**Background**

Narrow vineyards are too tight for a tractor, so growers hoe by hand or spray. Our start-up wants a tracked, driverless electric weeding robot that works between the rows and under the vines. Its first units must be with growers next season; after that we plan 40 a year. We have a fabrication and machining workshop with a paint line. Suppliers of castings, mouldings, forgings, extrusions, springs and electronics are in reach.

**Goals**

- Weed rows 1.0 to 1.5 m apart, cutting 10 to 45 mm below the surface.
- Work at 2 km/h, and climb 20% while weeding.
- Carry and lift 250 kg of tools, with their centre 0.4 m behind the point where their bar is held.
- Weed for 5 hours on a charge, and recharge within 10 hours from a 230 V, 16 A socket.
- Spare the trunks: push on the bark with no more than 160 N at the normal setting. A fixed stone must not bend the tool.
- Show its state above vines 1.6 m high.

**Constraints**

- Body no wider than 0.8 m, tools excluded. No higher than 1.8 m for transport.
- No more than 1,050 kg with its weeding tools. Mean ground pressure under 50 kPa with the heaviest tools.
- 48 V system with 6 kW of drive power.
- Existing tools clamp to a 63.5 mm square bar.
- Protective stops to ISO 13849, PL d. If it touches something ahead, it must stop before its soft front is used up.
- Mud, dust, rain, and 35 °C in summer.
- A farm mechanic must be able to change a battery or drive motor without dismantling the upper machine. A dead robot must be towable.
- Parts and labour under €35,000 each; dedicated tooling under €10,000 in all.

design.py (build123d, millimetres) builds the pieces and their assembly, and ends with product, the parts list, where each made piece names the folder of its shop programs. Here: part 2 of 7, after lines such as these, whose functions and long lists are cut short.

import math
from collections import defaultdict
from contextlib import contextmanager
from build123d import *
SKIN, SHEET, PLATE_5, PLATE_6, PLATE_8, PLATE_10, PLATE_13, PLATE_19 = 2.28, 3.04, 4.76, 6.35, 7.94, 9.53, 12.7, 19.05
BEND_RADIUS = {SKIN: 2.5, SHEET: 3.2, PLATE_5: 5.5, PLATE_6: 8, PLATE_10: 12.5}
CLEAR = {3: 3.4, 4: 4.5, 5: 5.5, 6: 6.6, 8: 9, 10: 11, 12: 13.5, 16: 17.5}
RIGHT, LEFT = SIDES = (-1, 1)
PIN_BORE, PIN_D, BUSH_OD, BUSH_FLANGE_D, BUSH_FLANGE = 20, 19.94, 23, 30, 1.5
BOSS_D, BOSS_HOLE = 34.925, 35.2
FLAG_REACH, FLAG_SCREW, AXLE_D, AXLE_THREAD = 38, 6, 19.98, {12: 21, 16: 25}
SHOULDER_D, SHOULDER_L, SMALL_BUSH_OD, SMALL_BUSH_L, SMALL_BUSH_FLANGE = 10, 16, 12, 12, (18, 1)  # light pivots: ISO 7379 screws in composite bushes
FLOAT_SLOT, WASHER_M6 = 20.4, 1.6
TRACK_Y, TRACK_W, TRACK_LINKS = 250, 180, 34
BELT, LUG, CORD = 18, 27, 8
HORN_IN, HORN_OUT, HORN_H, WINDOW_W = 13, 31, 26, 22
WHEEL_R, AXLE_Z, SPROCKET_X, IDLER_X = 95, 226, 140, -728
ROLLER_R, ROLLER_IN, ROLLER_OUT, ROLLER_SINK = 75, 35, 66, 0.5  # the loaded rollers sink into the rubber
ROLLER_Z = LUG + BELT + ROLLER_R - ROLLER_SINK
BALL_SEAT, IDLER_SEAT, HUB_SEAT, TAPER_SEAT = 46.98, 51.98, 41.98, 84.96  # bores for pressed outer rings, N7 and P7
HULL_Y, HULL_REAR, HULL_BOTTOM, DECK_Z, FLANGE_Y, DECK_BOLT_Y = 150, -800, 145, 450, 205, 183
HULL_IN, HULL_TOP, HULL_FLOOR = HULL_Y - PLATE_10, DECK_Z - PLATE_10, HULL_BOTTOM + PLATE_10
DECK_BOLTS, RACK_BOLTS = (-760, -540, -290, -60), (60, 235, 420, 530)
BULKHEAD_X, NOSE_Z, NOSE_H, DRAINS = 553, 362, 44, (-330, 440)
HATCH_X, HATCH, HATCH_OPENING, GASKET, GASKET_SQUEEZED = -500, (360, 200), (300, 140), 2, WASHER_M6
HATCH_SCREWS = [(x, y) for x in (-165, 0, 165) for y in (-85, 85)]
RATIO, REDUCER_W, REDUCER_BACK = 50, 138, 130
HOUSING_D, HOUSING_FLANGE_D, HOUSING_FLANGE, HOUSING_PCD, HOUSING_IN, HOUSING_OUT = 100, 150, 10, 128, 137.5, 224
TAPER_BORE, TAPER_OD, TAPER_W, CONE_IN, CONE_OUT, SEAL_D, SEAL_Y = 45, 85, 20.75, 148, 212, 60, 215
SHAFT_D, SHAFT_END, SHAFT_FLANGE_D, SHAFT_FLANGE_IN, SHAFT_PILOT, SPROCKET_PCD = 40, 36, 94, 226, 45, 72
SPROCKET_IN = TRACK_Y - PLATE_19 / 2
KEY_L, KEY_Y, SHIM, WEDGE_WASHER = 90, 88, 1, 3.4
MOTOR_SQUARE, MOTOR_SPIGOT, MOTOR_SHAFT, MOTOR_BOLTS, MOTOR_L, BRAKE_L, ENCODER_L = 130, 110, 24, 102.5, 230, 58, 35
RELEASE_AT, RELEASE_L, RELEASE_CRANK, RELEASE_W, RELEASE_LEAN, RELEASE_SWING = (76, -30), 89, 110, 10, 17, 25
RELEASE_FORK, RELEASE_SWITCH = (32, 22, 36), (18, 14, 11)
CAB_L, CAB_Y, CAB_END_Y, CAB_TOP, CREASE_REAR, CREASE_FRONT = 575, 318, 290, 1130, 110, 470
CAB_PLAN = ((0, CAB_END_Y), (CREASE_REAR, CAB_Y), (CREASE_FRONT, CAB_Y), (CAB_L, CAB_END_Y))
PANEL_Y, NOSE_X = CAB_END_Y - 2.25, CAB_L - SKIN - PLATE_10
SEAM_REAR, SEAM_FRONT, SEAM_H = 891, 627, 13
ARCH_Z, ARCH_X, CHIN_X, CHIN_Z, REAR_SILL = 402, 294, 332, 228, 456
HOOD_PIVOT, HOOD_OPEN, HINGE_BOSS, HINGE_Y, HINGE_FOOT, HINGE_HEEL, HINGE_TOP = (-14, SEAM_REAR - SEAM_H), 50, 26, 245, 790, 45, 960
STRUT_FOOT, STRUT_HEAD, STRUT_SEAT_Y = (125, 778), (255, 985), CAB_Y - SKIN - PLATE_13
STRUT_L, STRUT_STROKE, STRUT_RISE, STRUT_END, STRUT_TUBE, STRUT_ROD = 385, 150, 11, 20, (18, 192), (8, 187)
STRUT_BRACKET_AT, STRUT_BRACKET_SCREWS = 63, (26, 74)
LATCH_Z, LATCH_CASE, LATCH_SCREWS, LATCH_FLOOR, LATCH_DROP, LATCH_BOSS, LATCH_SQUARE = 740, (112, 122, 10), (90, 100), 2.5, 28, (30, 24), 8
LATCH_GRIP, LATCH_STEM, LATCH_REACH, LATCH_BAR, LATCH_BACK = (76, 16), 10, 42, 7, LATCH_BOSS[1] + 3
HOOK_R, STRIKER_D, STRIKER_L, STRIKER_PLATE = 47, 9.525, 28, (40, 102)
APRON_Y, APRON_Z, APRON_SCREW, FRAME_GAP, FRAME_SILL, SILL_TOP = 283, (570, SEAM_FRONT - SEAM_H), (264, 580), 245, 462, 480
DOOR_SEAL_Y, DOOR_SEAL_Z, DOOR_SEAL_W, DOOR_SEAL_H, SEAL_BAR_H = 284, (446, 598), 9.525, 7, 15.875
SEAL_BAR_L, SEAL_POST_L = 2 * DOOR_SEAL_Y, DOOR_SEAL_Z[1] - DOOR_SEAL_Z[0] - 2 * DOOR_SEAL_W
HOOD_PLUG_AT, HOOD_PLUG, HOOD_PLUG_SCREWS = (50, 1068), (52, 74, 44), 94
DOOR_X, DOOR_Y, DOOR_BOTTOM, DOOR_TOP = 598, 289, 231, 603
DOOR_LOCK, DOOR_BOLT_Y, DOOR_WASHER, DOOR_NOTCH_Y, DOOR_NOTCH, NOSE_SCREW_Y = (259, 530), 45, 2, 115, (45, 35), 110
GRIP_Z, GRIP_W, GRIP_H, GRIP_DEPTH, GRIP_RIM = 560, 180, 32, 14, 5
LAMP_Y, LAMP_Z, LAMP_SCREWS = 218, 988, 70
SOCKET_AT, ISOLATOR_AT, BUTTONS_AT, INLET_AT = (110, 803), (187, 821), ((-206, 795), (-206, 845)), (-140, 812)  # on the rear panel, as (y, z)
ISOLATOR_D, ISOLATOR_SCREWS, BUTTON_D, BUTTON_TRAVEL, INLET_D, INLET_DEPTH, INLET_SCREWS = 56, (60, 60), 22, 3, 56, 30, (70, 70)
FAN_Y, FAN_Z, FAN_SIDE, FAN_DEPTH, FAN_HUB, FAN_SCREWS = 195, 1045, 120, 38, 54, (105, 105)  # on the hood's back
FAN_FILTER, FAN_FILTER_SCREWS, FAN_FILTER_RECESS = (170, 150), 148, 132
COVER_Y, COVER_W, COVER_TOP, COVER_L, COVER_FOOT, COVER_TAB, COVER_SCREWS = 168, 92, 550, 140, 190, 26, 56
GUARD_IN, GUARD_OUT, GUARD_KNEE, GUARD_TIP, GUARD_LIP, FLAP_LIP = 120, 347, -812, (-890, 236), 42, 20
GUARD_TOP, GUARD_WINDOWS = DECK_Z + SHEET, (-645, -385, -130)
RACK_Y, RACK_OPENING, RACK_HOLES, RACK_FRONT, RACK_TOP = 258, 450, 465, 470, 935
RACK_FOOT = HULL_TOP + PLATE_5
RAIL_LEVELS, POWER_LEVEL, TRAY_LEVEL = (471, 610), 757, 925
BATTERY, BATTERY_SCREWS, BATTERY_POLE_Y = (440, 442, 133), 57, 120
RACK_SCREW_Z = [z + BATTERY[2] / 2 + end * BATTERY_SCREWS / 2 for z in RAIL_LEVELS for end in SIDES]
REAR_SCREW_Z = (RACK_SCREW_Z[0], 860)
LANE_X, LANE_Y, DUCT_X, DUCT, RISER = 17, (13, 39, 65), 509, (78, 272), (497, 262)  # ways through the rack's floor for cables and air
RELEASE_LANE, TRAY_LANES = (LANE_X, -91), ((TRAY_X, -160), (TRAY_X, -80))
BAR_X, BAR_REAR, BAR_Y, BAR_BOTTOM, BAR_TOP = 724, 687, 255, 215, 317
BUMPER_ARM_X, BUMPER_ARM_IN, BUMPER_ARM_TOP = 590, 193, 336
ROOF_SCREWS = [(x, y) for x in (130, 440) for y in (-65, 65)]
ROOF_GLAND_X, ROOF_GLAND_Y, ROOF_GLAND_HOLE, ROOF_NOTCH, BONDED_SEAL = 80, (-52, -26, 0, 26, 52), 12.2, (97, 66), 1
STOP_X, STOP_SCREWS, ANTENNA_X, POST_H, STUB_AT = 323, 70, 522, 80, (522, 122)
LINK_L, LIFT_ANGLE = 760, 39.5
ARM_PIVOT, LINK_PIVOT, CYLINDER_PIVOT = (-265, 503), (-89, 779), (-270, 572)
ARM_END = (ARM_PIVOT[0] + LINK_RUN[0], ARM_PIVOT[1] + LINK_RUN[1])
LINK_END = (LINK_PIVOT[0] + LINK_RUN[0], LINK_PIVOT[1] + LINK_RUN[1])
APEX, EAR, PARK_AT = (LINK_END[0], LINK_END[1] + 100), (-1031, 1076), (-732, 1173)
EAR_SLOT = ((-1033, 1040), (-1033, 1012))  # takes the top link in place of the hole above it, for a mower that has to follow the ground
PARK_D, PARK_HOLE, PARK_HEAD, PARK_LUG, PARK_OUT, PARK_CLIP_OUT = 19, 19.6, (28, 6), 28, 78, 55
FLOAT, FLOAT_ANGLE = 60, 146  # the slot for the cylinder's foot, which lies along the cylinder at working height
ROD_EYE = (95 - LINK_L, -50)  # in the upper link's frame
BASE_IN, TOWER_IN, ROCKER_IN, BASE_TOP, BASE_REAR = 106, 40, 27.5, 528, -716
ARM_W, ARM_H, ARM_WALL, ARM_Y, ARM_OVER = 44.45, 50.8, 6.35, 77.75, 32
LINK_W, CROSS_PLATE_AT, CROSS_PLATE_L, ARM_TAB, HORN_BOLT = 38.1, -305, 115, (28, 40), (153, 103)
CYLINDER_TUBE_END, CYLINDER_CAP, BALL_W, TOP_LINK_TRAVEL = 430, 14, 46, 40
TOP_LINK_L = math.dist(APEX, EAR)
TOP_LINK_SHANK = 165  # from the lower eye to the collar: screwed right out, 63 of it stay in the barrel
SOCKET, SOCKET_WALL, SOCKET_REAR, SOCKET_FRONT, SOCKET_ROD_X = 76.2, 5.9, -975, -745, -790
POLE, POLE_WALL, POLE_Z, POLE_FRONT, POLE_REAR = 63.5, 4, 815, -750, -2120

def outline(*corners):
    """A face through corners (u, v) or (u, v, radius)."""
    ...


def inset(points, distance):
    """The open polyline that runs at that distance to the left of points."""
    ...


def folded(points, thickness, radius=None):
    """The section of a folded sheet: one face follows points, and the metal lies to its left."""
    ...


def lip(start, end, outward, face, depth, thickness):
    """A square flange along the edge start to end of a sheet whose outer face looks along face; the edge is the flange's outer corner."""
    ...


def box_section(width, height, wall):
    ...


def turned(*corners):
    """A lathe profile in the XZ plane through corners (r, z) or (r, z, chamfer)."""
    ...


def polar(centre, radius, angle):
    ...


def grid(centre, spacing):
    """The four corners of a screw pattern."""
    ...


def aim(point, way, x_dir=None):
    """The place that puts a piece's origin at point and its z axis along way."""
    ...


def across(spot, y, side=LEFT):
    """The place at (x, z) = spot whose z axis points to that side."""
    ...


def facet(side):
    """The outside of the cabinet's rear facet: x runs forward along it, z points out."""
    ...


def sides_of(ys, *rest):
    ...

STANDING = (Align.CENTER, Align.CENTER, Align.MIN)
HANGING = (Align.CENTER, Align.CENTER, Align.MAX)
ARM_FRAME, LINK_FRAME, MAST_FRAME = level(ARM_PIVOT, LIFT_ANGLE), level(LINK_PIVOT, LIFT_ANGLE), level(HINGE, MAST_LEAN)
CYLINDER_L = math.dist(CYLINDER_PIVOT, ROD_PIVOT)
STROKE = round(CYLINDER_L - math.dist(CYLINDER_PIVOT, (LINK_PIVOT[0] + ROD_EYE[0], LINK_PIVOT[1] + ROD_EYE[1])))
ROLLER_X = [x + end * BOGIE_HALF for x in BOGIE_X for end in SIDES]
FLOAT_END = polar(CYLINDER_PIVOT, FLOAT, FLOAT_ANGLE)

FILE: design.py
def make_sprocket_shaft():
    """z is measured from the robot's middle; keyway to DIN 6885, circlip groove to DIN 471."""
    seat, groove = TAPER_BORE / 2 + 0.01, CONE_IN - SHIM - 1.85
    with BuildPart() as shaft:
        revolve(turned((0, SHAFT_END), (SHAFT_D / 2 - 0.02, SHAFT_END, 1.5), (SHAFT_D / 2 - 0.02, HOUSING_IN), (seat, HOUSING_IN, 1), (seat, groove), (42.5 / 2, groove), (42.5 / 2, CONE_IN - SHIM), (seat, CONE_IN - SHIM), (seat, CONE_OUT),
                       (SEAL_D / 2, CONE_OUT, 1), (SEAL_D / 2, SHAFT_FLANGE_IN), (SHAFT_FLANGE_D / 2, SHAFT_FLANGE_IN, 0.5), (SHAFT_FLANGE_D / 2, SPROCKET_IN, 0.5),
                       (SHAFT_PILOT / 2 - 0.03, SPROCKET_IN), (SHAFT_PILOT / 2 - 0.03, SPROCKET_IN + 17, 1), (0, SPROCKET_IN + 17)), Axis.Z)
        with Locations((0, 0, SPROCKET_IN)), PolarLocations(SPROCKET_PCD / 2, 6):
            Hole(12 / 2, SPROCKET_IN - SHAFT_FLANGE_IN)
        with BuildSketch(Plane.YZ.offset(SHAFT_D / 2 - 5)):
            with Locations((0, KEY_Y)):
                SlotOverall(KEY_L, 12, rotation=90)
        extrude(amount=6, mode=Mode.SUBTRACT)
    return shaft.part


def make_bearing_housing():
    """Two taper rollers back to back and a lip seal; its spigot passes the hull and centres the reducer."""
    seat, body, face = TAPER_SEAT / 2, HOUSING_D / 2 - 0.03, HULL_Y + HOUSING_FLANGE
    with BuildPart() as housing:
        revolve(turned((seat, HOUSING_IN, 1), (body, HOUSING_IN, 1), (body, HULL_Y), (HOUSING_FLANGE_D / 2, HULL_Y, 0.5), (HOUSING_FLANGE_D / 2, face, 1), (body, face), (body, HOUSING_OUT, 1), (seat, HOUSING_OUT, 1),
                       (seat, CONE_OUT - TAPER_W), (38, CONE_OUT - TAPER_W), (38, CONE_IN + TAPER_W), (seat, CONE_IN + TAPER_W)), Axis.Z)
        with Locations((0, 0, face)), PolarLocations(HOUSING_PCD / 2, 6):
            Hole(CLEAR[10] / 2, HOUSING_FLANGE)
    return housing.part


def track_path(rise):
    """The loop that lies so far outside the track's inner face, from the top of the sprocket round the front."""
    wheels = [(SPROCKET_X, AXLE_Z, WHEEL_R), *[(x, ROLLER_Z, ROLLER_R - ROLLER_SINK) for x in ROLLER_X[::-3]], (IDLER_X, AXLE_Z, WHEEL_R)]
    normals = [math.degrees(math.atan2(b[1] - a[1], b[0] - a[0]) + math.acos((a[2] - b[2]) / math.dist(a[:2], b[:2]))) for a, b in zip(wheels, wheels[1:] + wheels[:1])]
    edges = []
    for wheel, after, enters, leaves in zip(wheels, wheels[1:] + wheels[:1], normals[-1:] + normals, normals):
        middle = enters - (enters - leaves) % 360 / 2
        edges.append(Edge.make_three_point_arc(*[polar(wheel, wheel[2] + rise, angle) for angle in (enters, middle, leaves)]))
        edges.append(Edge.make_line(polar(wheel, wheel[2] + rise, leaves), polar(after, after[2] + rise, leaves)))
    return edges


def track_stations(phase):
    """A place on the inner face at each link, with y pointing outward."""
    edges, places = track_path(CORD), []
    for link in range(TRACK_LINKS):
        run = (link + phase) * sum(edge.length for edge in edges) / TRACK_LINKS
        for edge in edges:
            if run <= edge.length:
                way = edge % (run / edge.length)
                places.append(Location(edge @ (run / edge.length), math.degrees(math.atan2(way.Y, way.X))) * Pos(0, -CORD))
                break
            run -= edge.length
    return places


def make_track():
    """Rubber track with staggered shoulder lugs, a window for each sprocket tooth and two rows of guide horns."""
    inner, outer = Face(Wire(track_path(0))), Face(Wire(track_path(BELT + LUG)))
    gap = outline((-8, BELT), (8, BELT), (30, BELT + LUG + 4), (-30, BELT + LUG + 4))
    windows, shoulder = track_stations(0), TRACK_W / 2 - 40
    with BuildPart() as track:
        for start, end, gaps in ((-TRACK_W / 2, -shoulder, windows[::2]), (-shoulder, shoulder, windows), (shoulder, TRACK_W / 2, windows[1::2])):
            with BuildSketch(Plane.XZ.offset(start)):
                add(outer)
                add(inner, mode=Mode.SUBTRACT)
                with Locations(*gaps):
                    add(gap, mode=Mode.SUBTRACT)
            extrude(amount=end - start)
        with BuildSketch(Plane.XZ):
            with Locations(*windows):
                add(outline((-20, -4), (20, -4), (15, BELT + 12), (-15, BELT + 12)))
        extrude(amount=WINDOW_W / 2, both=True, mode=Mode.SUBTRACT)
        for start in (-HORN_OUT, HORN_IN):
            with BuildSketch(Plane.XZ.offset(start)):
                with Locations(*track_stations(0.5)):
                    add(outline((-17, 3), (-6, -HORN_H), (6, -HORN_H), (17, 3)))
            extrude(amount=HORN_OUT - HORN_IN)
    return track.part


# ---------------------------------------------------------------- bought drive units
def make_reducer_case():
    """Output axis along y, input from -x; either side takes the bearing housing."""
    with BuildPart() as case:
        extrude(Plane.XZ * outline((-REDUCER_BACK, -70), (85, -70, 25), (85, 105, 45), (-70, 105, 15), (-REDUCER_BACK, 70)), REDUCER_W / 2, both=True)
        extrude(Plane.XZ * outline((-105, -61, 10), (72, -61, 20), (72, 92, 35), (-66, 92, 10), (-105, 61, 10)), 44, both=True, mode=Mode.SUBTRACT)
        for side in SIDES:
            with Locations(across((0, 0), side * REDUCER_W / 2, side)):
                CounterBoreHole(30.1, HOUSING_D / 2, 4, 30)
                with PolarLocations(HOUSING_PCD / 2, 6):
                    Hole(10 / 2, 20)
        with Locations(aim((-REDUCER_BACK, 0, 0), (-1, 0, 0))):
            CounterBoreHole(22.6, MOTOR_SPIGOT / 2, 4, 30)
            with GridLocations(MOTOR_BOLTS, MOTOR_BOLTS, 2, 2):
                Hole(8 / 2, 18)
            with Locations((0, 0, -15)):
                Cylinder(30.1, 10.2, mode=Mode.SUBTRACT)
    return case.part


def make_reducer_output():
    """Hollow shaft and crown wheel."""
    with BuildPart() as output:
        revolve(turned((SHAFT_D / 2, -64), (30, -64), (30, -43.9), (35, -43.9), (35, -25), (30, -25), (30, 12.4), (34, 12.4), (56, 20.4), (56, 34), (35, 34), (35, 43.9), (30, 43.9), (30, 64), (SHAFT_D / 2, 64, 1)), Axis.Z)
        with Locations((SHAFT_D / 2, 0, 0)):
            Box(6.6, 12, 130, mode=Mode.SUBTRACT)
    return output.part


def make_reducer_input():
    with BuildPart() as pinion:
        revolve(turned((MOTOR_SHAFT / 2, 5, 1), (22.5, 5), (22.5, 10), (30, 10), (30, 20), (22.5, 20), (22.5, 30), (16, 30), (16, 74), (20, 74), (12, 96), (0, 96), (0, 52), (MOTOR_SHAFT / 2, 52)), Axis.Z)
        with Locations((MOTOR_SHAFT / 2, 0, 5)):
            Box(6.6, 8, 45, align=STANDING, mode=Mode.SUBTRACT)
    return pinion.part


def make_motor_case():
    """Flange 130 square with a 110 spigot; the shaft points along +z, and the terminal box to +x."""
    with BuildPart() as case:
        with BuildSketch():
            RectangleRounded(MOTOR_SQUARE, MOTOR_SQUARE, 12)
            with GridLocations(MOTOR_BOLTS, MOTOR_BOLTS, 2, 2):
                Circle(CLEAR[8] / 2, mode=Mode.SUBTRACT)
        extrude(amount=-12)
        Cylinder(MOTOR_SPIGOT / 2 - 0.02, 3.5, align=STANDING)
        Cylinder(62, MOTOR_L, align=HANGING)
        with Locations((72, 0, -180)):
            Box(44, 64, 70)
        with Locations((0, 0, -20)):
            Cylinder(55, MOTOR_L - 40, align=HANGING, mode=Mode.SUBTRACT)
        Hole(12.6)
    return case.part


def make_motor_stator():
    with BuildPart() as stator:
        revolve(turned((38, -195), (50, -195), (50, -175), (55, -175), (55, -55), (50, -55), (50, -35), (38, -35), (38, -55), (35.5, -55), (35.5, -175), (38, -175)), Axis.Z)
    return stator.part


def make_motor_rotor():
    end, collar = -MOTOR_L - BRAKE_L - 25, 20.1 - MOTOR_L
    with BuildPart() as rotor:
        revolve(turned((0, 50), (MOTOR_SHAFT / 2 - 0.02, 50, 1), (MOTOR_SHAFT / 2 - 0.02, 4), (12.5, 4), (12.5, -20.1), (17, -20.1), (17, -55), (35, -55), (35, -175), (17, -175), (17, collar), (12.5, collar),
                       (12.5, -MOTOR_L), (10, -MOTOR_L), (10, end), (0, end)), Axis.Z)
        with BuildSketch(Plane.YZ.offset(MOTOR_SHAFT / 2 - 4)):
            with Locations((0, 27)):
                SlotOverall(40, 8, rotation=90)
        extrude(amount=5, mode=Mode.SUBTRACT)
    return rotor.part


def make_brake_body():
    """Spring-applied, 16 N m; it hangs from z = 0, and its hand release lies in the fork on +x."""
    with BuildPart() as brake:
        revolve(turned((20, 0), (64, 0), (64, -BRAKE_L, 2), (11, -BRAKE_L), (11, -32), (20, -32), (20, -18.2), (49, -18.2), (49, -8.8), (20, -8.8)), Axis.Z)
        with Locations(mid(RELEASE_AT)):
            Box(*RELEASE_FORK)
        with BuildSketch(Plane.XZ):
            with Locations(RELEASE_AT):
                Circle(9.2)
                Circle(4, mode=Mode.SUBTRACT)
                for angle in (0, -RELEASE_SWING / 2, -RELEASE_SWING):
                    with Locations(Rot(0, 0, angle) * Pos(6, 0)):
                        Rectangle(20, RELEASE_W, align=(Align.MIN, Align.CENTER))
        extrude(amount=RELEASE_W / 2 + 0.1, both=True, mode=Mode.SUBTRACT)
    return brake.part


def make_release_lever():
    """Its knob lies under the hatch. Pushed down, it lifts the brake and stays there, so that a dead robot can be towed."""
    half = RELEASE_W / 2
    with BuildPart() as lever:
        with BuildSketch(Plane.XZ):
            Circle(9)
            add(folded([(0, -half), (RELEASE_L - half, -half), (RELEASE_L - half, -RELEASE_CRANK)], RELEASE_W, 12))
            Circle(4.05, mode=Mode.SUBTRACT)
        extrude(amount=half, both=True)
        with Locations((RELEASE_L, 0, -RELEASE_CRANK)):
            Sphere(11)
    return lever.part


def make_release_switch():
    """Stands on the fork. Only a lever that is right home holds its plunger in, and its two contacts shut."""
    foot, face = RELEASE_FORK[0] / 2, RELEASE_W / 2
    with BuildPart() as switch:
        with Locations((foot, 0, face + 2)):
            Box(*RELEASE_SWITCH, align=(Align.MIN, Align.CENTER, Align.MIN))
        with Locations((foot + RELEASE_SWITCH[0] - 6, 0, face)):
            Cylinder(2.5, 2, align=STANDING)
    return switch.part


def make_brake_disc():
    with BuildPart() as disc:
        revolve(turned((10, -4), (17, -4), (17, -9), (47, -9), (47, -18), (17, -18), (17, -26), (10, -26)), Axis.Z)
    return disc.part


def make_encoder():
    with BuildPart() as encoder:
        revolve(turned((10.2, 0), (29, 0), (29, -ENCODER_L, 3), (0, -ENCODER_L), (0, -27), (10.2, -27)), Axis.Z)
    return encoder.part


def make_cylinder_drive():
    """Rear eye, spur gearbox and motor of the lift cylinder; the rod runs along +z."""
    with BuildPart() as drive:
        with BuildSketch(Plane.XZ):
            Circle(22)
            add(outline((-22, 0), (22, 0), (22, 28), (103, 28, 14), (103, 110), (-36, 110), (-36, 28, 8), (-22, 28)))
            Circle(PIN_BORE / 2, mode=Mode.SUBTRACT)
        extrude(amount=TOWER_IN - 0.5, both=True)
        with Locations((66, 0, 110)):
            Cylinder(36, 135, align=STANDING)
        chamfer(drive.edges().group_by(Axis.Z)[-1], 5)
        with Locations((55, 0, 245)):
            Cone(11, 7, 50, align=STANDING)  # cap of the hand crank's socket
    return drive.part


def make_cylinder_tube():
    with BuildPart() as tube:
        with BuildSketch(Plane.XY.offset(110)):
            RectangleRounded(52, 52, 9)
        extrude(amount=CYLINDER_TUBE_END - CYLINDER_CAP - 110)
        with Locations((0, 0, CYLINDER_TUBE_END - 20)):
            Cylinder(19.1, STROKE + 25, align=HANGING, mode=Mode.SUBTRACT)
            Cylinder(15.05, 20, align=STANDING, mode=Mode.SUBTRACT)
    return tube.part


def make_cylinder_cap():
    """Holds the rod's wiper."""
    with BuildPart() as cap:
        with BuildSketch(Plane.XY.offset(CYLINDER_TUBE_END)):
            RectangleRounded(55, 55, 10)
        extrude(amount=-CYLINDER_CAP)
        chamfer(cap.edges().group_by(Axis.Z)[-1], 3)
        with Locations((0, 0, CYLINDER_TUBE_END)):
            Hole(15.05)
    return cap.part


def make_cylinder_rod():
    with BuildPart() as rod:
        with Locations((0, 0, CYLINDER_TUBE_END - 45)):
            Cylinder(19, 25, align=STANDING)
            Cylinder(15, CYLINDER_L - CYLINDER_TUBE_END + 30, align=STANDING)
        with Locations(across((0, CYLINDER_L), 0)):
            Cylinder(20, LINK_W - 1)
            Hole(PIN_BORE / 2)
    return rod.part


# ---------------------------------------------------------------- lift
def make_deck():
    with BuildPart() as deck:
        with BuildSketch():
            add(outline((HULL_REAR, -FLANGE_Y, 10), (0, -FLANGE_Y), (0, FLANGE_Y), (HULL_REAR, FLANGE_Y, 10)))
            with Locations(*[(x, side * DECK_BOLT_Y) for x in DECK_BOLTS for side in SIDES]):
                Circle(CLEAR[12] / 2, mode=Mode.SUBTRACT)
            with Locations((LINK_PIVOT[0], 0)):
                Circle(20 / 2, mode=Mode.SUBTRACT)  # gland for the cylinder's lead
            with Locations((HATCH_X, 0)):
                RectangleRounded(*HATCH_OPENING, 20, mode=Mode.SUBTRACT)  # way in to the brake releases and the terminals of inverters and battery
                with Locations(*HATCH_SCREWS):
                    Circle(6 / 2, mode=Mode.SUBTRACT)
        extrude(amount=-PLATE_10)
    return deck.part


def make_hatch():
    """The deck's service cover"""
    with BuildPart() as hatch:
        with BuildSketch():
            RectangleRounded(*HATCH, 12)
            with Locations(*HATCH_SCREWS):
                Circle(CLEAR[6] / 2, mode=Mode.SUBTRACT)
        extrude(amount=PLATE_5)
    return hatch.part


def make_hatch_gasket():
    """A washer in each hole takes the screw's force, and limits the squeeze to 20%."""
    with BuildPart() as gasket:
        with BuildSketch():
            RectangleRounded(*HATCH, 12)
            RectangleRounded(*HATCH_OPENING, 20, mode=Mode.SUBTRACT)
            with Locations(*HATCH_SCREWS):
                Circle(12.5 / 2, mode=Mode.SUBTRACT)
        extrude(amount=GASKET)
    return gasket.part


def make_base_side():
    x = ARM_PIVOT[0]
    with BuildPart() as plate:
        with BuildSketch(Plane.XZ):
            add(outline((BASE_REAR, DECK_Z), (-12, DECK_Z), (-12, BASE_TOP + 16, 10), (x - 20, BASE_TOP + 16, 40), (x - 70, BASE_TOP, 40), (BASE_REAR + 40, BASE_TOP, 25), (BASE_REAR, DECK_Z + 30, 15)))
            with Locations(ARM_PIVOT):
                Circle(PIN_BORE / 2, mode=Mode.SUBTRACT)
            with Locations(polar(ARM_PIVOT, FLAG_REACH, 0)):
                Circle(FLAG_SCREW / 2, mode=Mode.SUBTRACT)
        extrude(amount=PLATE_10 / 2, both=True)
    return plate.part


def make_tower_plate():
    """Carries the pivots of arm and upper link, and the slot in which the cylinder's foot floats."""
    (cx, cz), (lx, lz), (fx, fz) = CYLINDER_PIVOT, LINK_PIVOT, FLOAT_END
    with BuildPart() as plate:
        with BuildSketch(Plane.XZ):
            add(outline((cx - 36, DECK_Z), (-12, DECK_Z), (-12, lz - 90, 60), (lx + 36, lz + 40, 32), (lx - 32, lz + 40, 32), (lx - 75, cz + 60, 70), (fx - 32, fz + 32, 30), (fx - 32, fz - 20, 30), (cx - 36, cz - 32, 30)))
            with Locations(ARM_PIVOT, LINK_PIVOT):
                Circle(PIN_BORE / 2, mode=Mode.SUBTRACT)
            with Locations(polar(CYLINDER_PIVOT, FLOAT / 2, FLOAT_ANGLE)):
                SlotOverall(FLOAT + PIN_BORE, FLOAT_SLOT, rotation=FLOAT_ANGLE, mode=Mode.SUBTRACT)
            with Locations(polar(LINK_PIVOT, FLAG_REACH, -90)):
                Circle(FLAG_SCREW / 2, mode=Mode.SUBTRACT)
            with Locations((lx - 15, 560)):
                Circle(45, mode=Mode.SUBTRACT)
        extrude(amount=PLATE_10 / 2, both=True)
    return plate.part


def make_link_tube(width, flag=False):
    """A tube of the lower arm or the upper link, from its pivot on the base towards -x."""
    with BuildPart() as tube:
        extrude(Plane.YZ.offset(-LINK_L - ARM_OVER) * box_section(width, ARM_H, ARM_WALL), LINK_L + 2 * ARM_OVER)
        with Locations(across((0, 0), 0), across((-LINK_L, 0), 0)):
            Hole(BOSS_HOLE / 2)
        if flag:
            with Locations(across((FLAG_REACH - LINK_L, 0), 0)):
                Hole(FLAG_SCREW / 2)
    return tube.part


def make_cross_plate():
    with BuildPart() as plate:
        with BuildSketch():
            RectangleRounded(CROSS_PLATE_L, 2 * ARM_Y + 16, 8)
            SlotOverall(40, 16, mode=Mode.SUBTRACT)
        extrude(amount=PLATE_6)
    return plate.part

def make_link_cheek():
    """Doubles the upper link's end, holds the rod's eye and rises into the horn. Its lug, inside the rocker, takes the parking pin."""
    u, v = ROD_EYE[0] + LINK_L, ROD_EYE[1]
    pu, _, pv = ((LINK_FRAME * Pos(-LINK_L, 0, 0)).inverse() * Pos(PARK_AT[0], 0, PARK_AT[1])).position
    with BuildPart() as cheek:
        with BuildSketch(Plane.XZ):
            add(outline((-ARM_OVER, -30, 12), (pu - PARK_LUG, pv - PARK_LUG, 20), (pu + PARK_LUG, pv - PARK_LUG, 20), (pu + PARK_LUG + 10, v - 28, 12), (u + 40, v - 28, 25),
                        (u + 70, -42, 30), (335, -36, 12), (335, 18, 8), (150, 18, 12), (152, 70, 80), (182, 122), (135, 142), (100, 80, 110),
                        (92, 18, 12), (45, 18, 20), (20, 30, 20), (-ARM_OVER, 30, 12)))
            Circle(BOSS_HOLE / 2, mode=Mode.SUBTRACT)
            with Locations((u, v)):
                Circle(PIN_BORE / 2, mode=Mode.SUBTRACT)
            with Locations((pu, pv)):
                Circle(PARK_HOLE / 2, mode=Mode.SUBTRACT)
            with Locations((u + FLAG_REACH, v)):
                Circle(FLAG_SCREW / 2, mode=Mode.SUBTRACT)
            with Locations(HORN_BOLT):
                Circle(CLEAR[8] / 2, mode=Mode.SUBTRACT)
        extrude(amount=PLATE_6 / 2, both=True)
    return cheek.part


def make_web(length, width, thickness=PLATE_6):
    """A plain plate that is welded in as a web, gusset or stop."""
    with BuildPart() as web:
        Box(length, width, thickness)
    return web.part


def make_rocker_plate():
    (bx, bz), (cx, cz) = ARM_END, LINK_END
    with BuildPart() as plate:
        with BuildSketch(Plane.XZ):
            add(outline((bx - 47, bz - 10, 30), (bx + 10, bz - 47, 30), (PARK_AT[0] + 28, PARK_AT[1] - 75, 40), (cx + 36, cz - 10, 60), (cx + 32, APEX[1] + 32, 31), (cx - 32, APEX[1] + 32, 31), (cx - 34, cz + 30, 60),
                        (PARK_AT[0] - 40, PARK_AT[1] - 5, 60)))
            with Locations(ARM_END):
                Circle(BOSS_HOLE / 2, mode=Mode.SUBTRACT)
            with Locations(LINK_END, APEX):
                Circle(PIN_BORE / 2, mode=Mode.SUBTRACT)
            with Locations(polar(LINK_END, FLAG_REACH, -120), polar(APEX, FLAG_REACH, -90)):
                Circle(FLAG_SCREW / 2, mode=Mode.SUBTRACT)
            with Locations(PARK_AT):
                Circle(PARK_HOLE / 2, mode=Mode.SUBTRACT)
        extrude(amount=PLATE_10 / 2, both=True)
    return plate.part


def make_saddle_plate():
    (bx, bz), low, high = ARM_END, POLE_Z - 30, POLE_Z + 30
    with BuildPart() as plate:
        with BuildSketch(Plane.XZ):
            add(outline((SOCKET_REAR + 6, low, 5), (SOCKET_FRONT - 6, low, 5), (SOCKET_FRONT - 6, high, 20), (bx + 45, bz - 80, 80), (bx + 42, bz + 42, 40), (bx - 85, bz + 42, 70), (EAR[0] + 10, EAR[1] + 42, 30),
                        (EAR[0] - 38, EAR[1] + 12, 30), (EAR_SLOT[1][0] - 36, EAR_SLOT[1][1] - 12, 30), (-928, 915, 40), (-928, high, 12), (SOCKET_REAR + 6, high, 5)))
            with Locations(ARM_END):
                Circle(BUSH_OD / 2, mode=Mode.SUBTRACT)
            with Locations(EAR):
                Circle(PIN_BORE / 2, mode=Mode.SUBTRACT)
            SlotCenterPoint((Vector(EAR_SLOT[0]) + Vector(EAR_SLOT[1])) / 2, EAR_SLOT[0], FLOAT_SLOT, mode=Mode.SUBTRACT)
            with Locations((SOCKET_ROD_X, POLE_Z)):
                Circle(CLEAR[16] / 2, mode=Mode.SUBTRACT)
        extrude(amount=PLATE_13 / 2, both=True)
    return plate.part


def make_pole_socket():
    with BuildPart() as socket:
        extrude(Plane.YZ.offset(SOCKET_REAR) * box_section(SOCKET, SOCKET, SOCKET_WALL), SOCKET_FRONT - SOCKET_REAR)
        with Locations(across((SOCKET_ROD_X, 0), 0)):
            Hole(CLEAR[16] / 2)
    return socket.part


def make_pivot_pin(span):
    """Passes lugs that are span apart outside; its flag is welded on above z = 0."""
    with BuildPart() as pin:
        revolve(turned((0, PLATE_5 + 5), (PIN_D / 2, PLATE_5 + 5, 1), (PIN_D / 2, -span - 3, 1.5), (0, -span - 3)), Axis.Z)
    return pin.part


def make_pin_flag():
    with BuildPart() as flag:
        with BuildSketch():
            add(outline((-18, -19, 17), (FLAG_REACH + 13, -12, 11), (FLAG_REACH + 13, 12, 11), (-18, 19, 17)))
            Circle(PIN_BORE / 2 + 0.1, mode=Mode.SUBTRACT)
            with Locations((FLAG_REACH, 0)):
                Circle(CLEAR[FLAG_SCREW] / 2, mode=Mode.SUBTRACT)
        extrude(amount=PLATE_5)
    return flag.part


def ball_end(z):
    with BuildPart() as end:
        with Locations(across((0, z), 0)):
            Cylinder(26, 22)
            Cylinder(16, BALL_W)
            Hole(PIN_BORE / 2)
    return end.part


def make_top_link():
    """Turnbuckle with a tommy bar and a locking lever; it runs along z from the upper eye."""
    mouth, collar = TOP_LINK_L - 70, TOP_LINK_L - TOP_LINK_SHANK
    room = [collar + end * (TOP_LINK_TRAVEL + 8) for end in SIDES]
    with BuildPart() as link:
        add(ball_end(0))
        with Locations((0, 0, TOP_LINK_L / 2)):
            Cylinder(5, 70, rotation=(0, 90, 0))
        with Locations((15, 0, mouth - 5)):
            Box(60, 14, 5, align=(Align.MIN, Align.CENTER, Align.CENTER))
        revolve(turned((0, 18), (11, 18), (11, 70), (13, 70), (17, 90), (17, mouth - 20), (14, mouth - 9), (19, mouth - 9), (19, mouth), (11, mouth), (11, room[1]), (13, room[1]), (13, room[0]), (0, room[0])), Axis.Z)
    return link.part


def make_top_link_end():
    collar = TOP_LINK_L - TOP_LINK_SHANK
    with BuildPart() as end:
        add(ball_end(TOP_LINK_L))
        revolve(turned((0, collar - 8), (13, collar - 8), (13, collar + 8), (11, collar + 8), (11, TOP_LINK_L - 18), (0, TOP_LINK_L - 18)), Axis.Z)
    return end.part


# ---------------------------------------------------------------- cabinet
def seam(x, drop=0):
    """The point of the hood's sloping lower edge at x."""
    return x, SEAM_REAR + (SEAM_FRONT - SEAM_REAR) * x / CAB_L - drop


def make_cabinet_side(side=LEFT):
    (x0, y0), (x1, y1) = CAB_PLAN[2:]
    chin = Plane(origin=(x0, y0, 0), x_dir=(x1 - x0, y1 - y0, 0), z_dir=(y1 - y0, x0 - x1, 0))
    with BuildPart() as wall:
        extrude(folded(CAB_PLAN[::-1], SKIN), SEAM_REAR)
        extrude(Plane.XZ * outline((-5, ARCH_Z), (ARCH_X, ARCH_Z), (CHIN_X, HULL_BOTTOM), (CAB_L + 5, HULL_BOTTOM), seam(CAB_L + 5, SEAM_H), seam(-5, SEAM_H)), 400, both=True, mode=Mode.INTERSECT)
        extrude(chin * outline((2, HULL_BOTTOM), (2, 0), (112, 0), (112, CHIN_Z + 2)), 2 * SKIN, both=True, mode=Mode.SUBTRACT)
        with Locations(facet(LEFT)), Locations(*grid((STRUT_BRACKET_AT, -STRUT_FOOT[1]), STRUT_BRACKET_SCREWS)):
            Hole(CLEAR[5] / 2, 2 * SKIN)
        if side == RIGHT:
            mirror(about=Plane.XZ, mode=Mode.REPLACE)
    return wall.part


def make_front_frame():
    """Lies behind the door, and is open at the top so that the batteries slide out."""
    top, cut = SEAM_FRONT - SEAM_H, BAR_Y + 7
    half = [(cut, NOSE_Z - 20, 6), (cut, CHIN_Z), (PANEL_Y, CHIN_Z), (PANEL_Y, top), (FRAME_GAP, top, 3), (FRAME_GAP, FRAME_SILL, 8)]
    with BuildPart() as frame:
        with BuildSketch(Plane.YZ):
            add(outline(*half, *[(-y, *rest) for y, *rest in half[::-1]]))
            with Locations(*sides_of(NOSE_SCREW_Y, NOSE_Z), *sides_of(DOOR_BOLT_Y, NOSE_Z)):
                Circle(CLEAR[8] / 2, mode=Mode.SUBTRACT)
            with Locations(*sides_of(*APRON_SCREW)):
                Circle(CLEAR[6] / 2, mode=Mode.SUBTRACT)
            with Locations(*sides_of(*DOOR_LOCK)):
                Circle(8.7 / 2, mode=Mode.SUBTRACT)
        extrude(amount=-SKIN)
    return frame.part


def make_rear_panel():
    """Laps over the rack's sill."""
    with BuildPart() as panel:
        with BuildSketch(Plane.YZ):
            add(outline(*sides_of(PANEL_Y, REAR_SILL), *sides_of(-PANEL_Y, SEAM_REAR - SEAM_H)))
            with Locations(*[spot for z in REAR_SCREW_Z for spot in sides_of(RACK_HOLES / 2, z)]):
                Circle(CLEAR[6] / 2, mode=Mode.SUBTRACT)
            with Locations(SOCKET_AT):
                Circle(32.5 / 2, mode=Mode.SUBTRACT)
            with Locations(*BUTTONS_AT):
                Circle(BUTTON_D / 2 + 0.25, mode=Mode.SUBTRACT)
            with Locations(ISOLATOR_AT):
                Circle(ISOLATOR_D / 2 + 1, mode=Mode.SUBTRACT)
                with GridLocations(*ISOLATOR_SCREWS, 2, 2):
                    Circle(CLEAR[5] / 2, mode=Mode.SUBTRACT)
            with Locations(INLET_AT):
                Circle(INLET_D / 2 + 1, mode=Mode.SUBTRACT)
                with GridLocations(*INLET_SCREWS, 2, 2):
                    Circle(CLEAR[5] / 2, mode=Mode.SUBTRACT)
            with Locations(*sides_of(COVER_Y, COVER_TOP + COVER_TAB / 2)), GridLocations(COVER_SCREWS, 0, 2, 1):
                Circle(8.7 / 2, mode=Mode.SUBTRACT)
        extrude(amount=SKIN)
    return panel.part


def make_step_cover():
    """Closes the corner between deck and cabinet, beside the lift's base. It stands on the guard, and comes off by two screws to free the deck's front bolt."""
    half = COVER_W / 2
    with BuildPart() as cover:
        extrude(Plane.YZ.offset(-COVER_FOOT) * folded([(half, GUARD_TOP), (half, COVER_TOP), (-half, COVER_TOP), (-half, GUARD_TOP)], SKIN), COVER_FOOT)
        extrude(Plane.XZ * outline((-COVER_FOOT, GUARD_TOP), (0, GUARD_TOP), (0, COVER_TOP + 1), (-COVER_L, COVER_TOP + 1), (-COVER_L, COVER_TOP - 6)), half, both=True, mode=Mode.INTERSECT)
    return cover.part


def make_step_face():
    with BuildPart() as face:
        Box(math.hypot(COVER_FOOT - COVER_L, COVER_TOP - 6 - GUARD_TOP), COVER_W, SKIN, align=(Align.MIN, Align.CENTER, Align.MIN))
    return face.part


def make_step_tab():
    """Stands on the step cover, against the rear panel"""
    half = COVER_W / 2 - 5
    with BuildPart() as tab:
        with BuildSketch(Plane.YZ):
            add(outline(*sides_of(half, 0), *sides_of(-half, COVER_TAB, 6)))
            with Locations(*sides_of(COVER_SCREWS / 2, COVER_TAB / 2)):
                Circle(CLEAR[6] / 2, mode=Mode.SUBTRACT)
        extrude(amount=-SKIN)
    return tab.part


def make_seam_strip():
    """Rubber edge seal on the hood, drawn as hinges and latch hold it: squeezed from 16 to 13."""
    plans = [inset(CAB_PLAN[::-1], wall) for wall in (-0.3, SKIN)]
    outer, inner = [outline((CAB_L - wall, plan[0][1]), *plan[1:3], (wall, plan[3][1]), (wall, -plan[3][1]), *[(x, -y) for x, y in plan[2:0:-1]], (CAB_L - wall, -plan[0][1])) for wall, plan in zip((-0.3, SKIN), plans)]
    with BuildPart() as strip:
        extrude(outer - inner, SEAM_REAR + 5)
        extrude(Plane.XZ * outline((-5, SEAM_REAR - SEAM_H), (SKIN + 1, SEAM_REAR - SEAM_H), seam(8, SEAM_H), seam(CAB_L, SEAM_H), (CAB_L + 5, SEAM_FRONT - SEAM_H), (CAB_L + 5, SEAM_FRONT), (CAB_L - SKIN - 1, SEAM_FRONT),
                                   seam(CAB_L - 8), seam(0), (-5, SEAM_REAR)), 400, both=True, mode=Mode.INTERSECT)
    return strip.part


def make_hood_side(side=LEFT):
    with BuildPart() as wall:
        extrude(folded(CAB_PLAN[::-1], SKIN), CAB_TOP)
        extrude(Plane.XZ * outline(seam(-5), seam(CAB_L + 5), (CAB_L + 5, CAB_TOP + 1), (-5, CAB_TOP + 1)), 400, both=True, mode=Mode.INTERSECT)
        if side == RIGHT:
            mirror(about=Plane.XZ, mode=Mode.REPLACE)
    return wall.part


def make_hood_top():
    """Front, roof and back of the hood in one sheet."""
    (_, rear, front, _), margin = inset(CAB_PLAN[::-1], SKIN)[::-1], 6
    plan = [(-1, PANEL_Y), (margin, PANEL_Y), (*rear, BEND_RADIUS[SKIN]), (*front, BEND_RADIUS[SKIN]), (CAB_L - margin, PANEL_Y), (CAB_L + 1, PANEL_Y)]
    with BuildPart() as hood:
        extrude(Plane.XZ * folded([(CAB_L, SEAM_FRONT), (CAB_L, CAB_TOP), (0, CAB_TOP), (0, SEAM_REAR)], SKIN), CAB_Y, both=True)
        extrude(outline(*[(x, -y, *r) for x, y, *r in plan], *plan[::-1]), CAB_TOP + 1, mode=Mode.INTERSECT)
        with BuildSketch(Plane.YZ.offset(CAB_L)):
            with Locations(*sides_of(LAMP_Y, LAMP_Z)):
                Circle(5)
                with GridLocations(LAMP_SCREWS, 0, 2, 1):
                    Circle(CLEAR[4] / 2)
            with Locations((0, LATCH_Z - LATCH_DROP)):
                Circle(LATCH_BOSS[0] / 2 + 1)
            with Locations(*grid((0, LATCH_Z), LATCH_SCREWS)):
                Circle(CLEAR[5] / 2)
        extrude(amount=-SKIN, mode=Mode.SUBTRACT)
        with BuildSketch(Plane.YZ), Locations(*sides_of(FAN_Y, FAN_Z)):
            Circle(FAN_SIDE / 2 - 2)
            with GridLocations(*FAN_SCREWS, 2, 2):
                Circle(CLEAR[4] / 2)
            with GridLocations(FAN_FILTER_SCREWS, 0, 2, 1):
                Circle(6.4 / 2)
        extrude(amount=SKIN, mode=Mode.SUBTRACT)
        with BuildSketch(Plane.XY.offset(CAB_TOP)):
            with Locations(*ROOF_SCREWS):
                Circle(CLEAR[8] / 2)
            with Locations(*[(ROOF_GLAND_X, y) for y in ROOF_GLAND_Y]):
                Circle(ROOF_GLAND_HOLE / 2)
            with Locations(*[(STUB_AT[0], side * STUB_AT[1]) for side in SIDES]):
                Circle(CLEAR[12] / 2)
        extrude(amount=-SKIN, mode=Mode.SUBTRACT)
    return hood.part


def make_hinge_post():
    """The fixed half of a hinge of the hood, on the rear panel. The origin is the pivot"""
    wall, foot, radius = -HOOD_PIVOT[0], HINGE_FOOT - HOOD_PIVOT[1], HINGE_BOSS / 2
    with BuildPart() as post:
        with BuildSketch(Plane.XZ):
            add(outline((wall, foot), (wall, -radius), (radius, -radius + 1), (radius, radius, radius - 0.5), (-radius, radius, radius - 0.5), (-radius, -radius, 30), (0, foot, 5)))
            Circle(8 / 2, mode=Mode.SUBTRACT)
        extrude(amount=PLATE_13 / 2, both=True)
    return post.part


def make_hinge_leaf():
    """The other half, on the hood's back. Its heel meets the rear panel when the hood is right up"""
    wall, top, radius = -HOOD_PIVOT[0], HINGE_TOP - HOOD_PIVOT[1], HINGE_BOSS / 2
    heel = [tuple(Vector(u, v).rotate(Axis.Z, -HOOD_OPEN))[:2] for u, v in ((wall, -6), (wall, -HINGE_HEEL), (0, -HINGE_HEEL))]
    with BuildPart() as leaf:
        with BuildSketch(Plane.XZ):
            add(outline((wall, top), (wall, radius + 3), (radius - 1, radius + 1), (radius - 1, -5, 8), *heel[:2], (*heel[2], 6), (-radius - 2, 5, 30), (0, top, 5)))
            Circle(SMALL_BUSH_OD / 2, mode=Mode.SUBTRACT)
        extrude(amount=PLATE_13 / 2, both=True)
    return leaf.part


def make_strut_bracket():
    """Lies on the cabinet's rear facet, and bends to hold a gas strut's stud square. Alike above and below, it serves left and right."""
    (x0, y0), (x1, y1) = inset(CAB_PLAN[::-1], SKIN)[:1:-1]
    slope, back, (half_x, half_z) = (y1 - y0) / (x1 - x0), STRUT_SEAT_Y + PLATE_6, [size / 2 + 12 for size in STRUT_BRACKET_SCREWS]
    start, knee, tip = STRUT_BRACKET_AT - half_x, x0 + (back - y0) / slope, STRUT_FOOT[0] + 15
    with BuildPart() as bracket:
        extrude(folded([(tip, back), (knee, back), (start, y0 + (start - x0) * slope)], PLATE_6), half_z, both=True)
        extrude(Plane.XZ * outline((0, -half_z), (knee + 8, -half_z), (tip, -12), (tip, 12), (knee + 8, half_z), (0, half_z)), CAB_Y, both=True, mode=Mode.INTERSECT)
        with Locations(facet(LEFT)), Locations(*grid((STRUT_BRACKET_AT, 0), STRUT_BRACKET_SCREWS)):
            Hole(5 / 2, 2 * PLATE_6)
        with Locations(across((STRUT_FOOT[0], 0), back)):
            Hole(6 / 2, PLATE_6)
    return bracket.part


def make_strut_block():
    """Takes a gas strut's upper stud, inside the hood"""
    with BuildPart() as block:
        with BuildSketch():
            RectangleRounded(60, 40, 10)
            Circle(6 / 2, mode=Mode.SUBTRACT)
        extrude(amount=-PLATE_13)
    return block.part


def make_strut_stud():
    with BuildPart() as stud:
        add(make_hexagon(6, 12.5, 8, 3.85))
        Cylinder(2.7, STRUT_RISE, align=STANDING)
        with Locations((0, 0, STRUT_RISE)):
            Sphere(5)
    return stud.part


def make_strut_end(diameter, length, bore=0):
    """Tube or rod of a gas strut, along +x from its ball socket."""
    with BuildPart() as end:
        with Locations((0, 0, STRUT_RISE - 3)):
            Cylinder(8, 10, align=STANDING)
        with Locations((0, 0, STRUT_RISE)):
            Sphere(5.1, mode=Mode.SUBTRACT)
        with Locations(aim((STRUT_END, 0, STRUT_RISE), (1, 0, 0))):
            Cylinder(5, STRUT_END - 6, align=HANGING)
        with Locations(aim((STRUT_END + length, 0, STRUT_RISE), (1, 0, 0))):
            Cylinder(diameter / 2, length, align=HANGING)
            if bore:
                Hole(bore / 2, length - 6)
    return end.part


def make_latch_case():
    """The black fitting in the hood's front: a pan with a T-shaped well for the handle, and a key lock above it."""
    (boss, depth), face = LATCH_BOSS, LATCH_CASE[2]
    with BuildPart() as case:
        with BuildSketch():
            RectangleRounded(*LATCH_CASE[:2], 12)
        extrude(amount=face)
        chamfer(case.edges().group_by(Axis.Z)[-1], 2.5)
        with BuildSketch(Plane.XY.offset(face)):
            with Locations((0, LATCH_REACH - LATCH_DROP - 6)):
                RectangleRounded(LATCH_GRIP[0] + 8, 2 * LATCH_GRIP[1] + 2, 8)
            with Locations((0, (LATCH_REACH - LATCH_GRIP[1]) / 2 - LATCH_DROP)):
                SlotCenterToCenter(LATCH_REACH - LATCH_GRIP[1], boss, rotation=90)
        extrude(amount=LATCH_FLOOR - face, mode=Mode.SUBTRACT)
        with BuildSketch(Plane.XY.offset(face)):
            with Locations((0, 42)):
                Circle(11)
                Rectangle(2, 10, mode=Mode.SUBTRACT)
        extrude(amount=2)
        with Locations((0, -LATCH_DROP)):
            Cylinder(boss / 2, depth, align=HANGING)
            Hole(18.1 / 2)
        with BuildSketch(Plane((0, -LATCH_DROP, -depth))):
            SlotArc(Edge.make_circle(12, start_angle=0, end_angle=90), 3.1)
        extrude(amount=4.5, mode=Mode.SUBTRACT)
        with GridLocations(*LATCH_SCREWS, 2, 2):
            Cylinder(5 / 2, 8.5, align=STANDING, mode=Mode.SUBTRACT)
    return case.part


def make_latch_spindle():
    """Turns by a quarter. Its end is the 8 mm square with an M6 thread that the cams of such latches fit."""
    top, collar, end = LATCH_CASE[2], -LATCH_BOSS[1] - 0.1, -LATCH_BACK - PLATE_5 + 0.3
    with BuildPart() as spindle:
        revolve(turned((0, top), (13, top, 1), (13, LATCH_FLOOR + 0.1), (9, LATCH_FLOOR + 0.1), (9, collar), (14, collar), (14, -LATCH_BACK), (0, -LATCH_BACK)), Axis.Z)
        with Locations((12, 0, collar)):
            Cylinder(1.5, 4, align=STANDING)
        with Locations((0, 0, end)):
            Box(LATCH_SQUARE, LATCH_SQUARE, PLATE_5, align=STANDING)
            Cylinder(6 / 2, 12, align=STANDING, mode=Mode.SUBTRACT)
        with Locations((0, -LATCH_BAR / 2 - 0.02, LATCH_FLOOR - 0.1)):
            Box(LATCH_STEM + 0.2, 20, top, align=(Align.CENTER, Align.MIN, Align.MIN), mode=Mode.SUBTRACT)
        with Locations(aim((0, 0, LATCH_FLOOR + LATCH_BAR / 2), (1, 0, 0))):
            Cylinder(1.5, LATCH_STEM + 2)
    return spindle.part


def make_latch_handle():
    """Folded into its well, it keeps the spindle from turning. The origin is its pivot."""
    with BuildPart() as handle:
        with BuildSketch():
            Rectangle(LATCH_STEM, LATCH_REACH, align=(Align.CENTER, Align.MIN))
            with Locations((0, LATCH_REACH)):
                RectangleRounded(*LATCH_GRIP, 6)
        extrude(amount=LATCH_BAR / 2, both=True)
        with Locations(aim((0, 0, 0), (1, 0, 0))):
            Cylinder(LATCH_BAR / 2, LATCH_STEM)
            Hole(3.1 / 2)
    return handle.part


def make_latch_hook():
    """Hangs from the spindle. Its ramp takes the striker 3 mm early, and draws the hood down on its seal"""
    flank, gap = HOOK_R + STRIKER_D / 2 + 0.03, STRIKER_D + 1
    with BuildPart() as hook:
        with BuildSketch():
            add(outline((-14, 14, 13), (14, 14, 13), (22, -44, 30), (14, -66, 14), (-30, -62, 3), (*polar((0, 0), flank + 3, -122), 1), polar((0, 0), flank, -100), (-6, -HOOK_R), polar((0, 0), flank - gap, -100), (-14, -30, 10)))
            SlotArc(Edge.make_circle(flank - gap / 2, start_angle=260, end_angle=270), gap, mode=Mode.SUBTRACT)
            Rectangle(LATCH_SQUARE + 0.2, LATCH_SQUARE + 0.2, mode=Mode.SUBTRACT)
        extrude(amount=-PLATE_5)
    return hook.part


def make_hood_apron():
    """Bridges the front frame's open top and carries the latch's striker. With it off and the hood up, the batteries slide out"""
    with BuildPart() as apron:
        with BuildSketch(Plane.YZ):
            with Locations((0, sum(APRON_Z) / 2)):
                RectangleRounded(2 * APRON_Y, APRON_Z[1] - APRON_Z[0], 8)
            with Locations(*sides_of(*APRON_SCREW)):
                Circle(6 / 2, mode=Mode.SUBTRACT)
        extrude(amount=-PLATE_6)
    return apron.part


def make_apron_skin():
    """Lies flush with the front frame, so that the door's seal and the hood's have an even seat."""
    return make_web(APRON_Z[1] - APRON_Z[0], 2 * FRAME_GAP - 1, SKIN)


def make_striker_plate():
    """The origin is the striker's axis"""
    width, height = STRIKER_PLATE
    with BuildPart() as plate:
        with BuildSketch(Plane.YZ):
            add(outline(*sides_of(width / 2, 12 - height), *sides_of(-width / 2, 12, 10)))
            Circle(STRIKER_D / 2 + 0.1, mode=Mode.SUBTRACT)
        extrude(amount=-PLATE_6)
    return plate.part


def make_striker():
    with BuildPart() as striker:
        Cylinder(STRIKER_D / 2, STRIKER_L, align=STANDING)
    return striker.part


def make_socket_plate():
    """Gives the hood's socket its threads"""
    with BuildPart() as plate:
        with BuildSketch():
            RectangleRounded(40, HOOD_PLUG_SCREWS + 24, 8)
            with GridLocations(0, HOOD_PLUG_SCREWS, 1, 2):
                Circle(5 / 2, mode=Mode.SUBTRACT)
        extrude(amount=-PLATE_8)
    return plate.part


def make_roof_gland():
    """Its seal is drawn shut on a 6 mm lead."""
    with BuildPart() as gland:
        add(make_hexagon(12, 8, 15, 5))
        with BuildSketch(Plane.XY.offset(8)):
            RegularPolygon(15 / 2, 6, major_radius=False)
        extrude(amount=7)
        revolve(turned((0, 5), (6, 5), (6, 15), (7.2, 15), (7.2, 21, 2.5), (0, 21)), Axis.Z)
        Hole(6 / 2)
    return gland.part


def make_door():
    bend, depth, notch = BEND_RADIUS[SKIN] + SKIN, DOOR_X - CAB_L - 0.5, BUMPER_ARM_TOP + 4
    edge, top = DOOR_Y - bend, DOOR_TOP - bend
    with BuildPart() as door:
        with BuildSketch(Plane.YZ.offset(DOOR_X)):
            add(outline(*sides_of(edge, DOOR_BOTTOM), *sides_of(-edge, top)))
            with Locations(*sides_of((BAR_Y + BUMPER_ARM_IN) / 2, DOOR_BOTTOM)):
                RectangleRounded(BAR_Y - BUMPER_ARM_IN + 8, 2 * (notch - DOOR_BOTTOM), 5, mode=Mode.SUBTRACT)
            with Locations(*sides_of(DOOR_NOTCH_Y, DOOR_BOTTOM)):
                RectangleRounded(DOOR_NOTCH[0], 2 * DOOR_NOTCH[1], 18, mode=Mode.SUBTRACT)
            with Locations((0, GRIP_Z)):
                SlotOverall(GRIP_W, GRIP_H, mode=Mode.SUBTRACT)
            with Locations(*sides_of(*DOOR_LOCK)):
                Circle(CLEAR[6] / 2, mode=Mode.SUBTRACT)
            with Locations(*sides_of(DOOR_BOLT_Y, NOSE_Z)):
                Circle(CLEAR[8] / 2, mode=Mode.SUBTRACT)
        extrude(amount=-SKIN)
        add(lip((DOOR_X, 2 - edge, DOOR_TOP), (DOOR_X, edge - 2, DOOR_TOP), (0, 0, 1), (1, 0, 0), depth, SKIN))
        for side in SIDES:
            add(lip((DOOR_X, side * DOOR_Y, DOOR_BOTTOM), (DOOR_X, side * DOOR_Y, top - 2), (0, side, 0), (1, 0, 0), depth, SKIN))
    return door.part


def make_grip_pocket():
    half = GRIP_H / 2 + GRIP_RIM
    with BuildPart() as pocket:
        extrude(Plane.XZ * folded([(0, half), (-GRIP_DEPTH, half), (-GRIP_DEPTH, -half), (0, -half)], SKIN), GRIP_W / 2 + GRIP_RIM, both=True)
    return pocket.part


def make_door_seal():
    """Lies on a rim of bars in the door, and runs round the battery opening on front frame and apron. It is drawn at its free height; the door squeezes it by 31%"""
    low, high = DOOR_SEAL_Z
    with BuildPart() as seal:
        with BuildSketch(Plane.YZ.offset(DOOR_X - SKIN - SEAL_BAR_H)):
            with Locations((0, (low + high) / 2)):
                Rectangle(SEAL_BAR_L, high - low)
                Rectangle(SEAL_BAR_L - 2 * DOOR_SEAL_W, SEAL_POST_L, mode=Mode.SUBTRACT)
        extrude(amount=-DOOR_SEAL_H)
    return seal.part


def make_track_guard(side=LEFT):
    bend, knee, tip = BEND_RADIUS[SHEET] + SHEET, Vector(GUARD_KNEE, GUARD_OUT, GUARD_TOP), Vector(GUARD_TIP[0], GUARD_OUT, GUARD_TIP[1])
    down = (tip - knee).normalized()
    with BuildPart() as guard:
        extrude(Plane.XZ.offset(-GUARD_IN) * folded([(-3, GUARD_TOP), (GUARD_KNEE, GUARD_TOP), GUARD_TIP], SHEET), GUARD_IN + bend - GUARD_OUT)
        add(lip(knee + Vector(7, 0, 0), (-3, GUARD_OUT, GUARD_TOP), (0, 1, 0), (0, 0, 1), GUARD_LIP, SHEET))
        add(lip(knee + down * 48, tip, (0, 1, 0), (down.Z, 0, -down.X), FLAP_LIP, SHEET))
        with BuildSketch(Plane.XY.offset(GUARD_TOP)):
            with Locations(*[(x, DECK_BOLT_Y) for x in DECK_BOLTS]):
                Circle(CLEAR[12] / 2)
            with Locations(*[(x, TRACK_Y - 5) for x in GUARD_WINDOWS]):
                RectangleRounded(80, 50, 6)
        extrude(amount=-SHEET, mode=Mode.SUBTRACT)
        extrude(outline((HULL_REAR, 0), (HULL_REAR, HULL_Y + 3, 4), (GUARD_TIP[0] - 10, HULL_Y + 3), (GUARD_TIP[0] - 10, 0)), GUARD_TOP + 1, dir=(0, 0, 1), mode=Mode.SUBTRACT)  # passes the tail plate
        if side == RIGHT:
            mirror(about=Plane.XZ, mode=Mode.REPLACE)
    return guard.part


# ---------------------------------------------------------------- battery rack and electrics
def rack_plan():
    (x0, y0), (x1, y1) = CAB_PLAN[2:]
    edge = [(x, y - 6) for x, y in ((SKIN, CAB_END_Y), *CAB_PLAN[1:3], (CAB_L - 6, y1 + 6 * (y0 - y1) / (x1 - x0)))]
    return outline(*[(x, -y) for x, y in edge], *edge[::-1])


def make_rack_floor():
    """Shuts the cabinet off from tracks and chin; its duct and its lanes open into the hull."""
    with BuildPart() as floor:
        with BuildSketch():
            add(rack_plan())
            with Locations(*[(x, side * DECK_BOLT_Y) for x in RACK_BOLTS for side in SIDES]):
                Circle(CLEAR[12] / 2, mode=Mode.SUBTRACT)
            with Locations(*[(LANE_X, side * y) for y in LANE_Y for side in SIDES]):
                Circle(16 / 2, mode=Mode.SUBTRACT)
            with Locations(RELEASE_LANE, *[(RISER[0], side * RISER[1]) for side in SIDES]):
                Circle(10 / 2, mode=Mode.SUBTRACT)
            with Locations((DUCT_X, 0)):
                RectangleRounded(*DUCT, 8, mode=Mode.SUBTRACT)
        extrude(amount=PLATE_5)
    return floor.part


def make_floor_seal():
    """Edge seal between the rack's floor and the cabinet's walls; at the back it fills the gap to the deck and rises under the rear panel. It is drawn as fitted, squeezed by a fifth."""
    front, *creases, rear = inset(CAB_PLAN[::-1], SKIN)
    edge = [(0, PANEL_Y), *creases[::-1], (CAB_L - SKIN, front[1] + 0.4)]
    with BuildPart() as seal:
        with BuildSketch():
            add(outline(*[(x, -y) for x, y in edge], *edge[::-1]))
            add(rack_plan(), mode=Mode.SUBTRACT)
        extrude(amount=PLATE_5)
        Box(SKIN, 2 * PANEL_Y, REAR_SILL - HULL_TOP, align=(Align.MIN, Align.CENTER, Align.MIN))
    return seal.part

def make_rack_side():
    """Alike at both ends, so that one shape serves left and right."""
    half, flange = (RACK_FRONT - SKIN) / 2, RACK_OPENING / 2
    with BuildPart() as wall:
        extrude(Plane.XY.offset(RACK_FOOT) * folded([(half, flange), (half, RACK_Y), (-half, RACK_Y), (-half, flange)], SHEET), RACK_TOP - RACK_FOOT)
        with Locations(*[aim((0, RACK_HOLES / 2, z), (1, 0, 0)) for z in {*RACK_SCREW_Z, *REAR_SCREW_Z}]):
            Hole(CLEAR[6] / 2)
        with Locations(*sides_of(half, RACK_Y, SILL_TOP)):
            Box(20, 100, 100, align=HANGING, mode=Mode.SUBTRACT)  # the sill passes here
        with BuildSketch(Plane.XZ):
            with Locations(*[(0, z + BATTERY[2] / 2 - 8) for z in (*RAIL_LEVELS, POWER_LEVEL)]):
                SlotOverall(320, 70)
        extrude(amount=-RACK_Y, mode=Mode.SUBTRACT)
    return wall.part
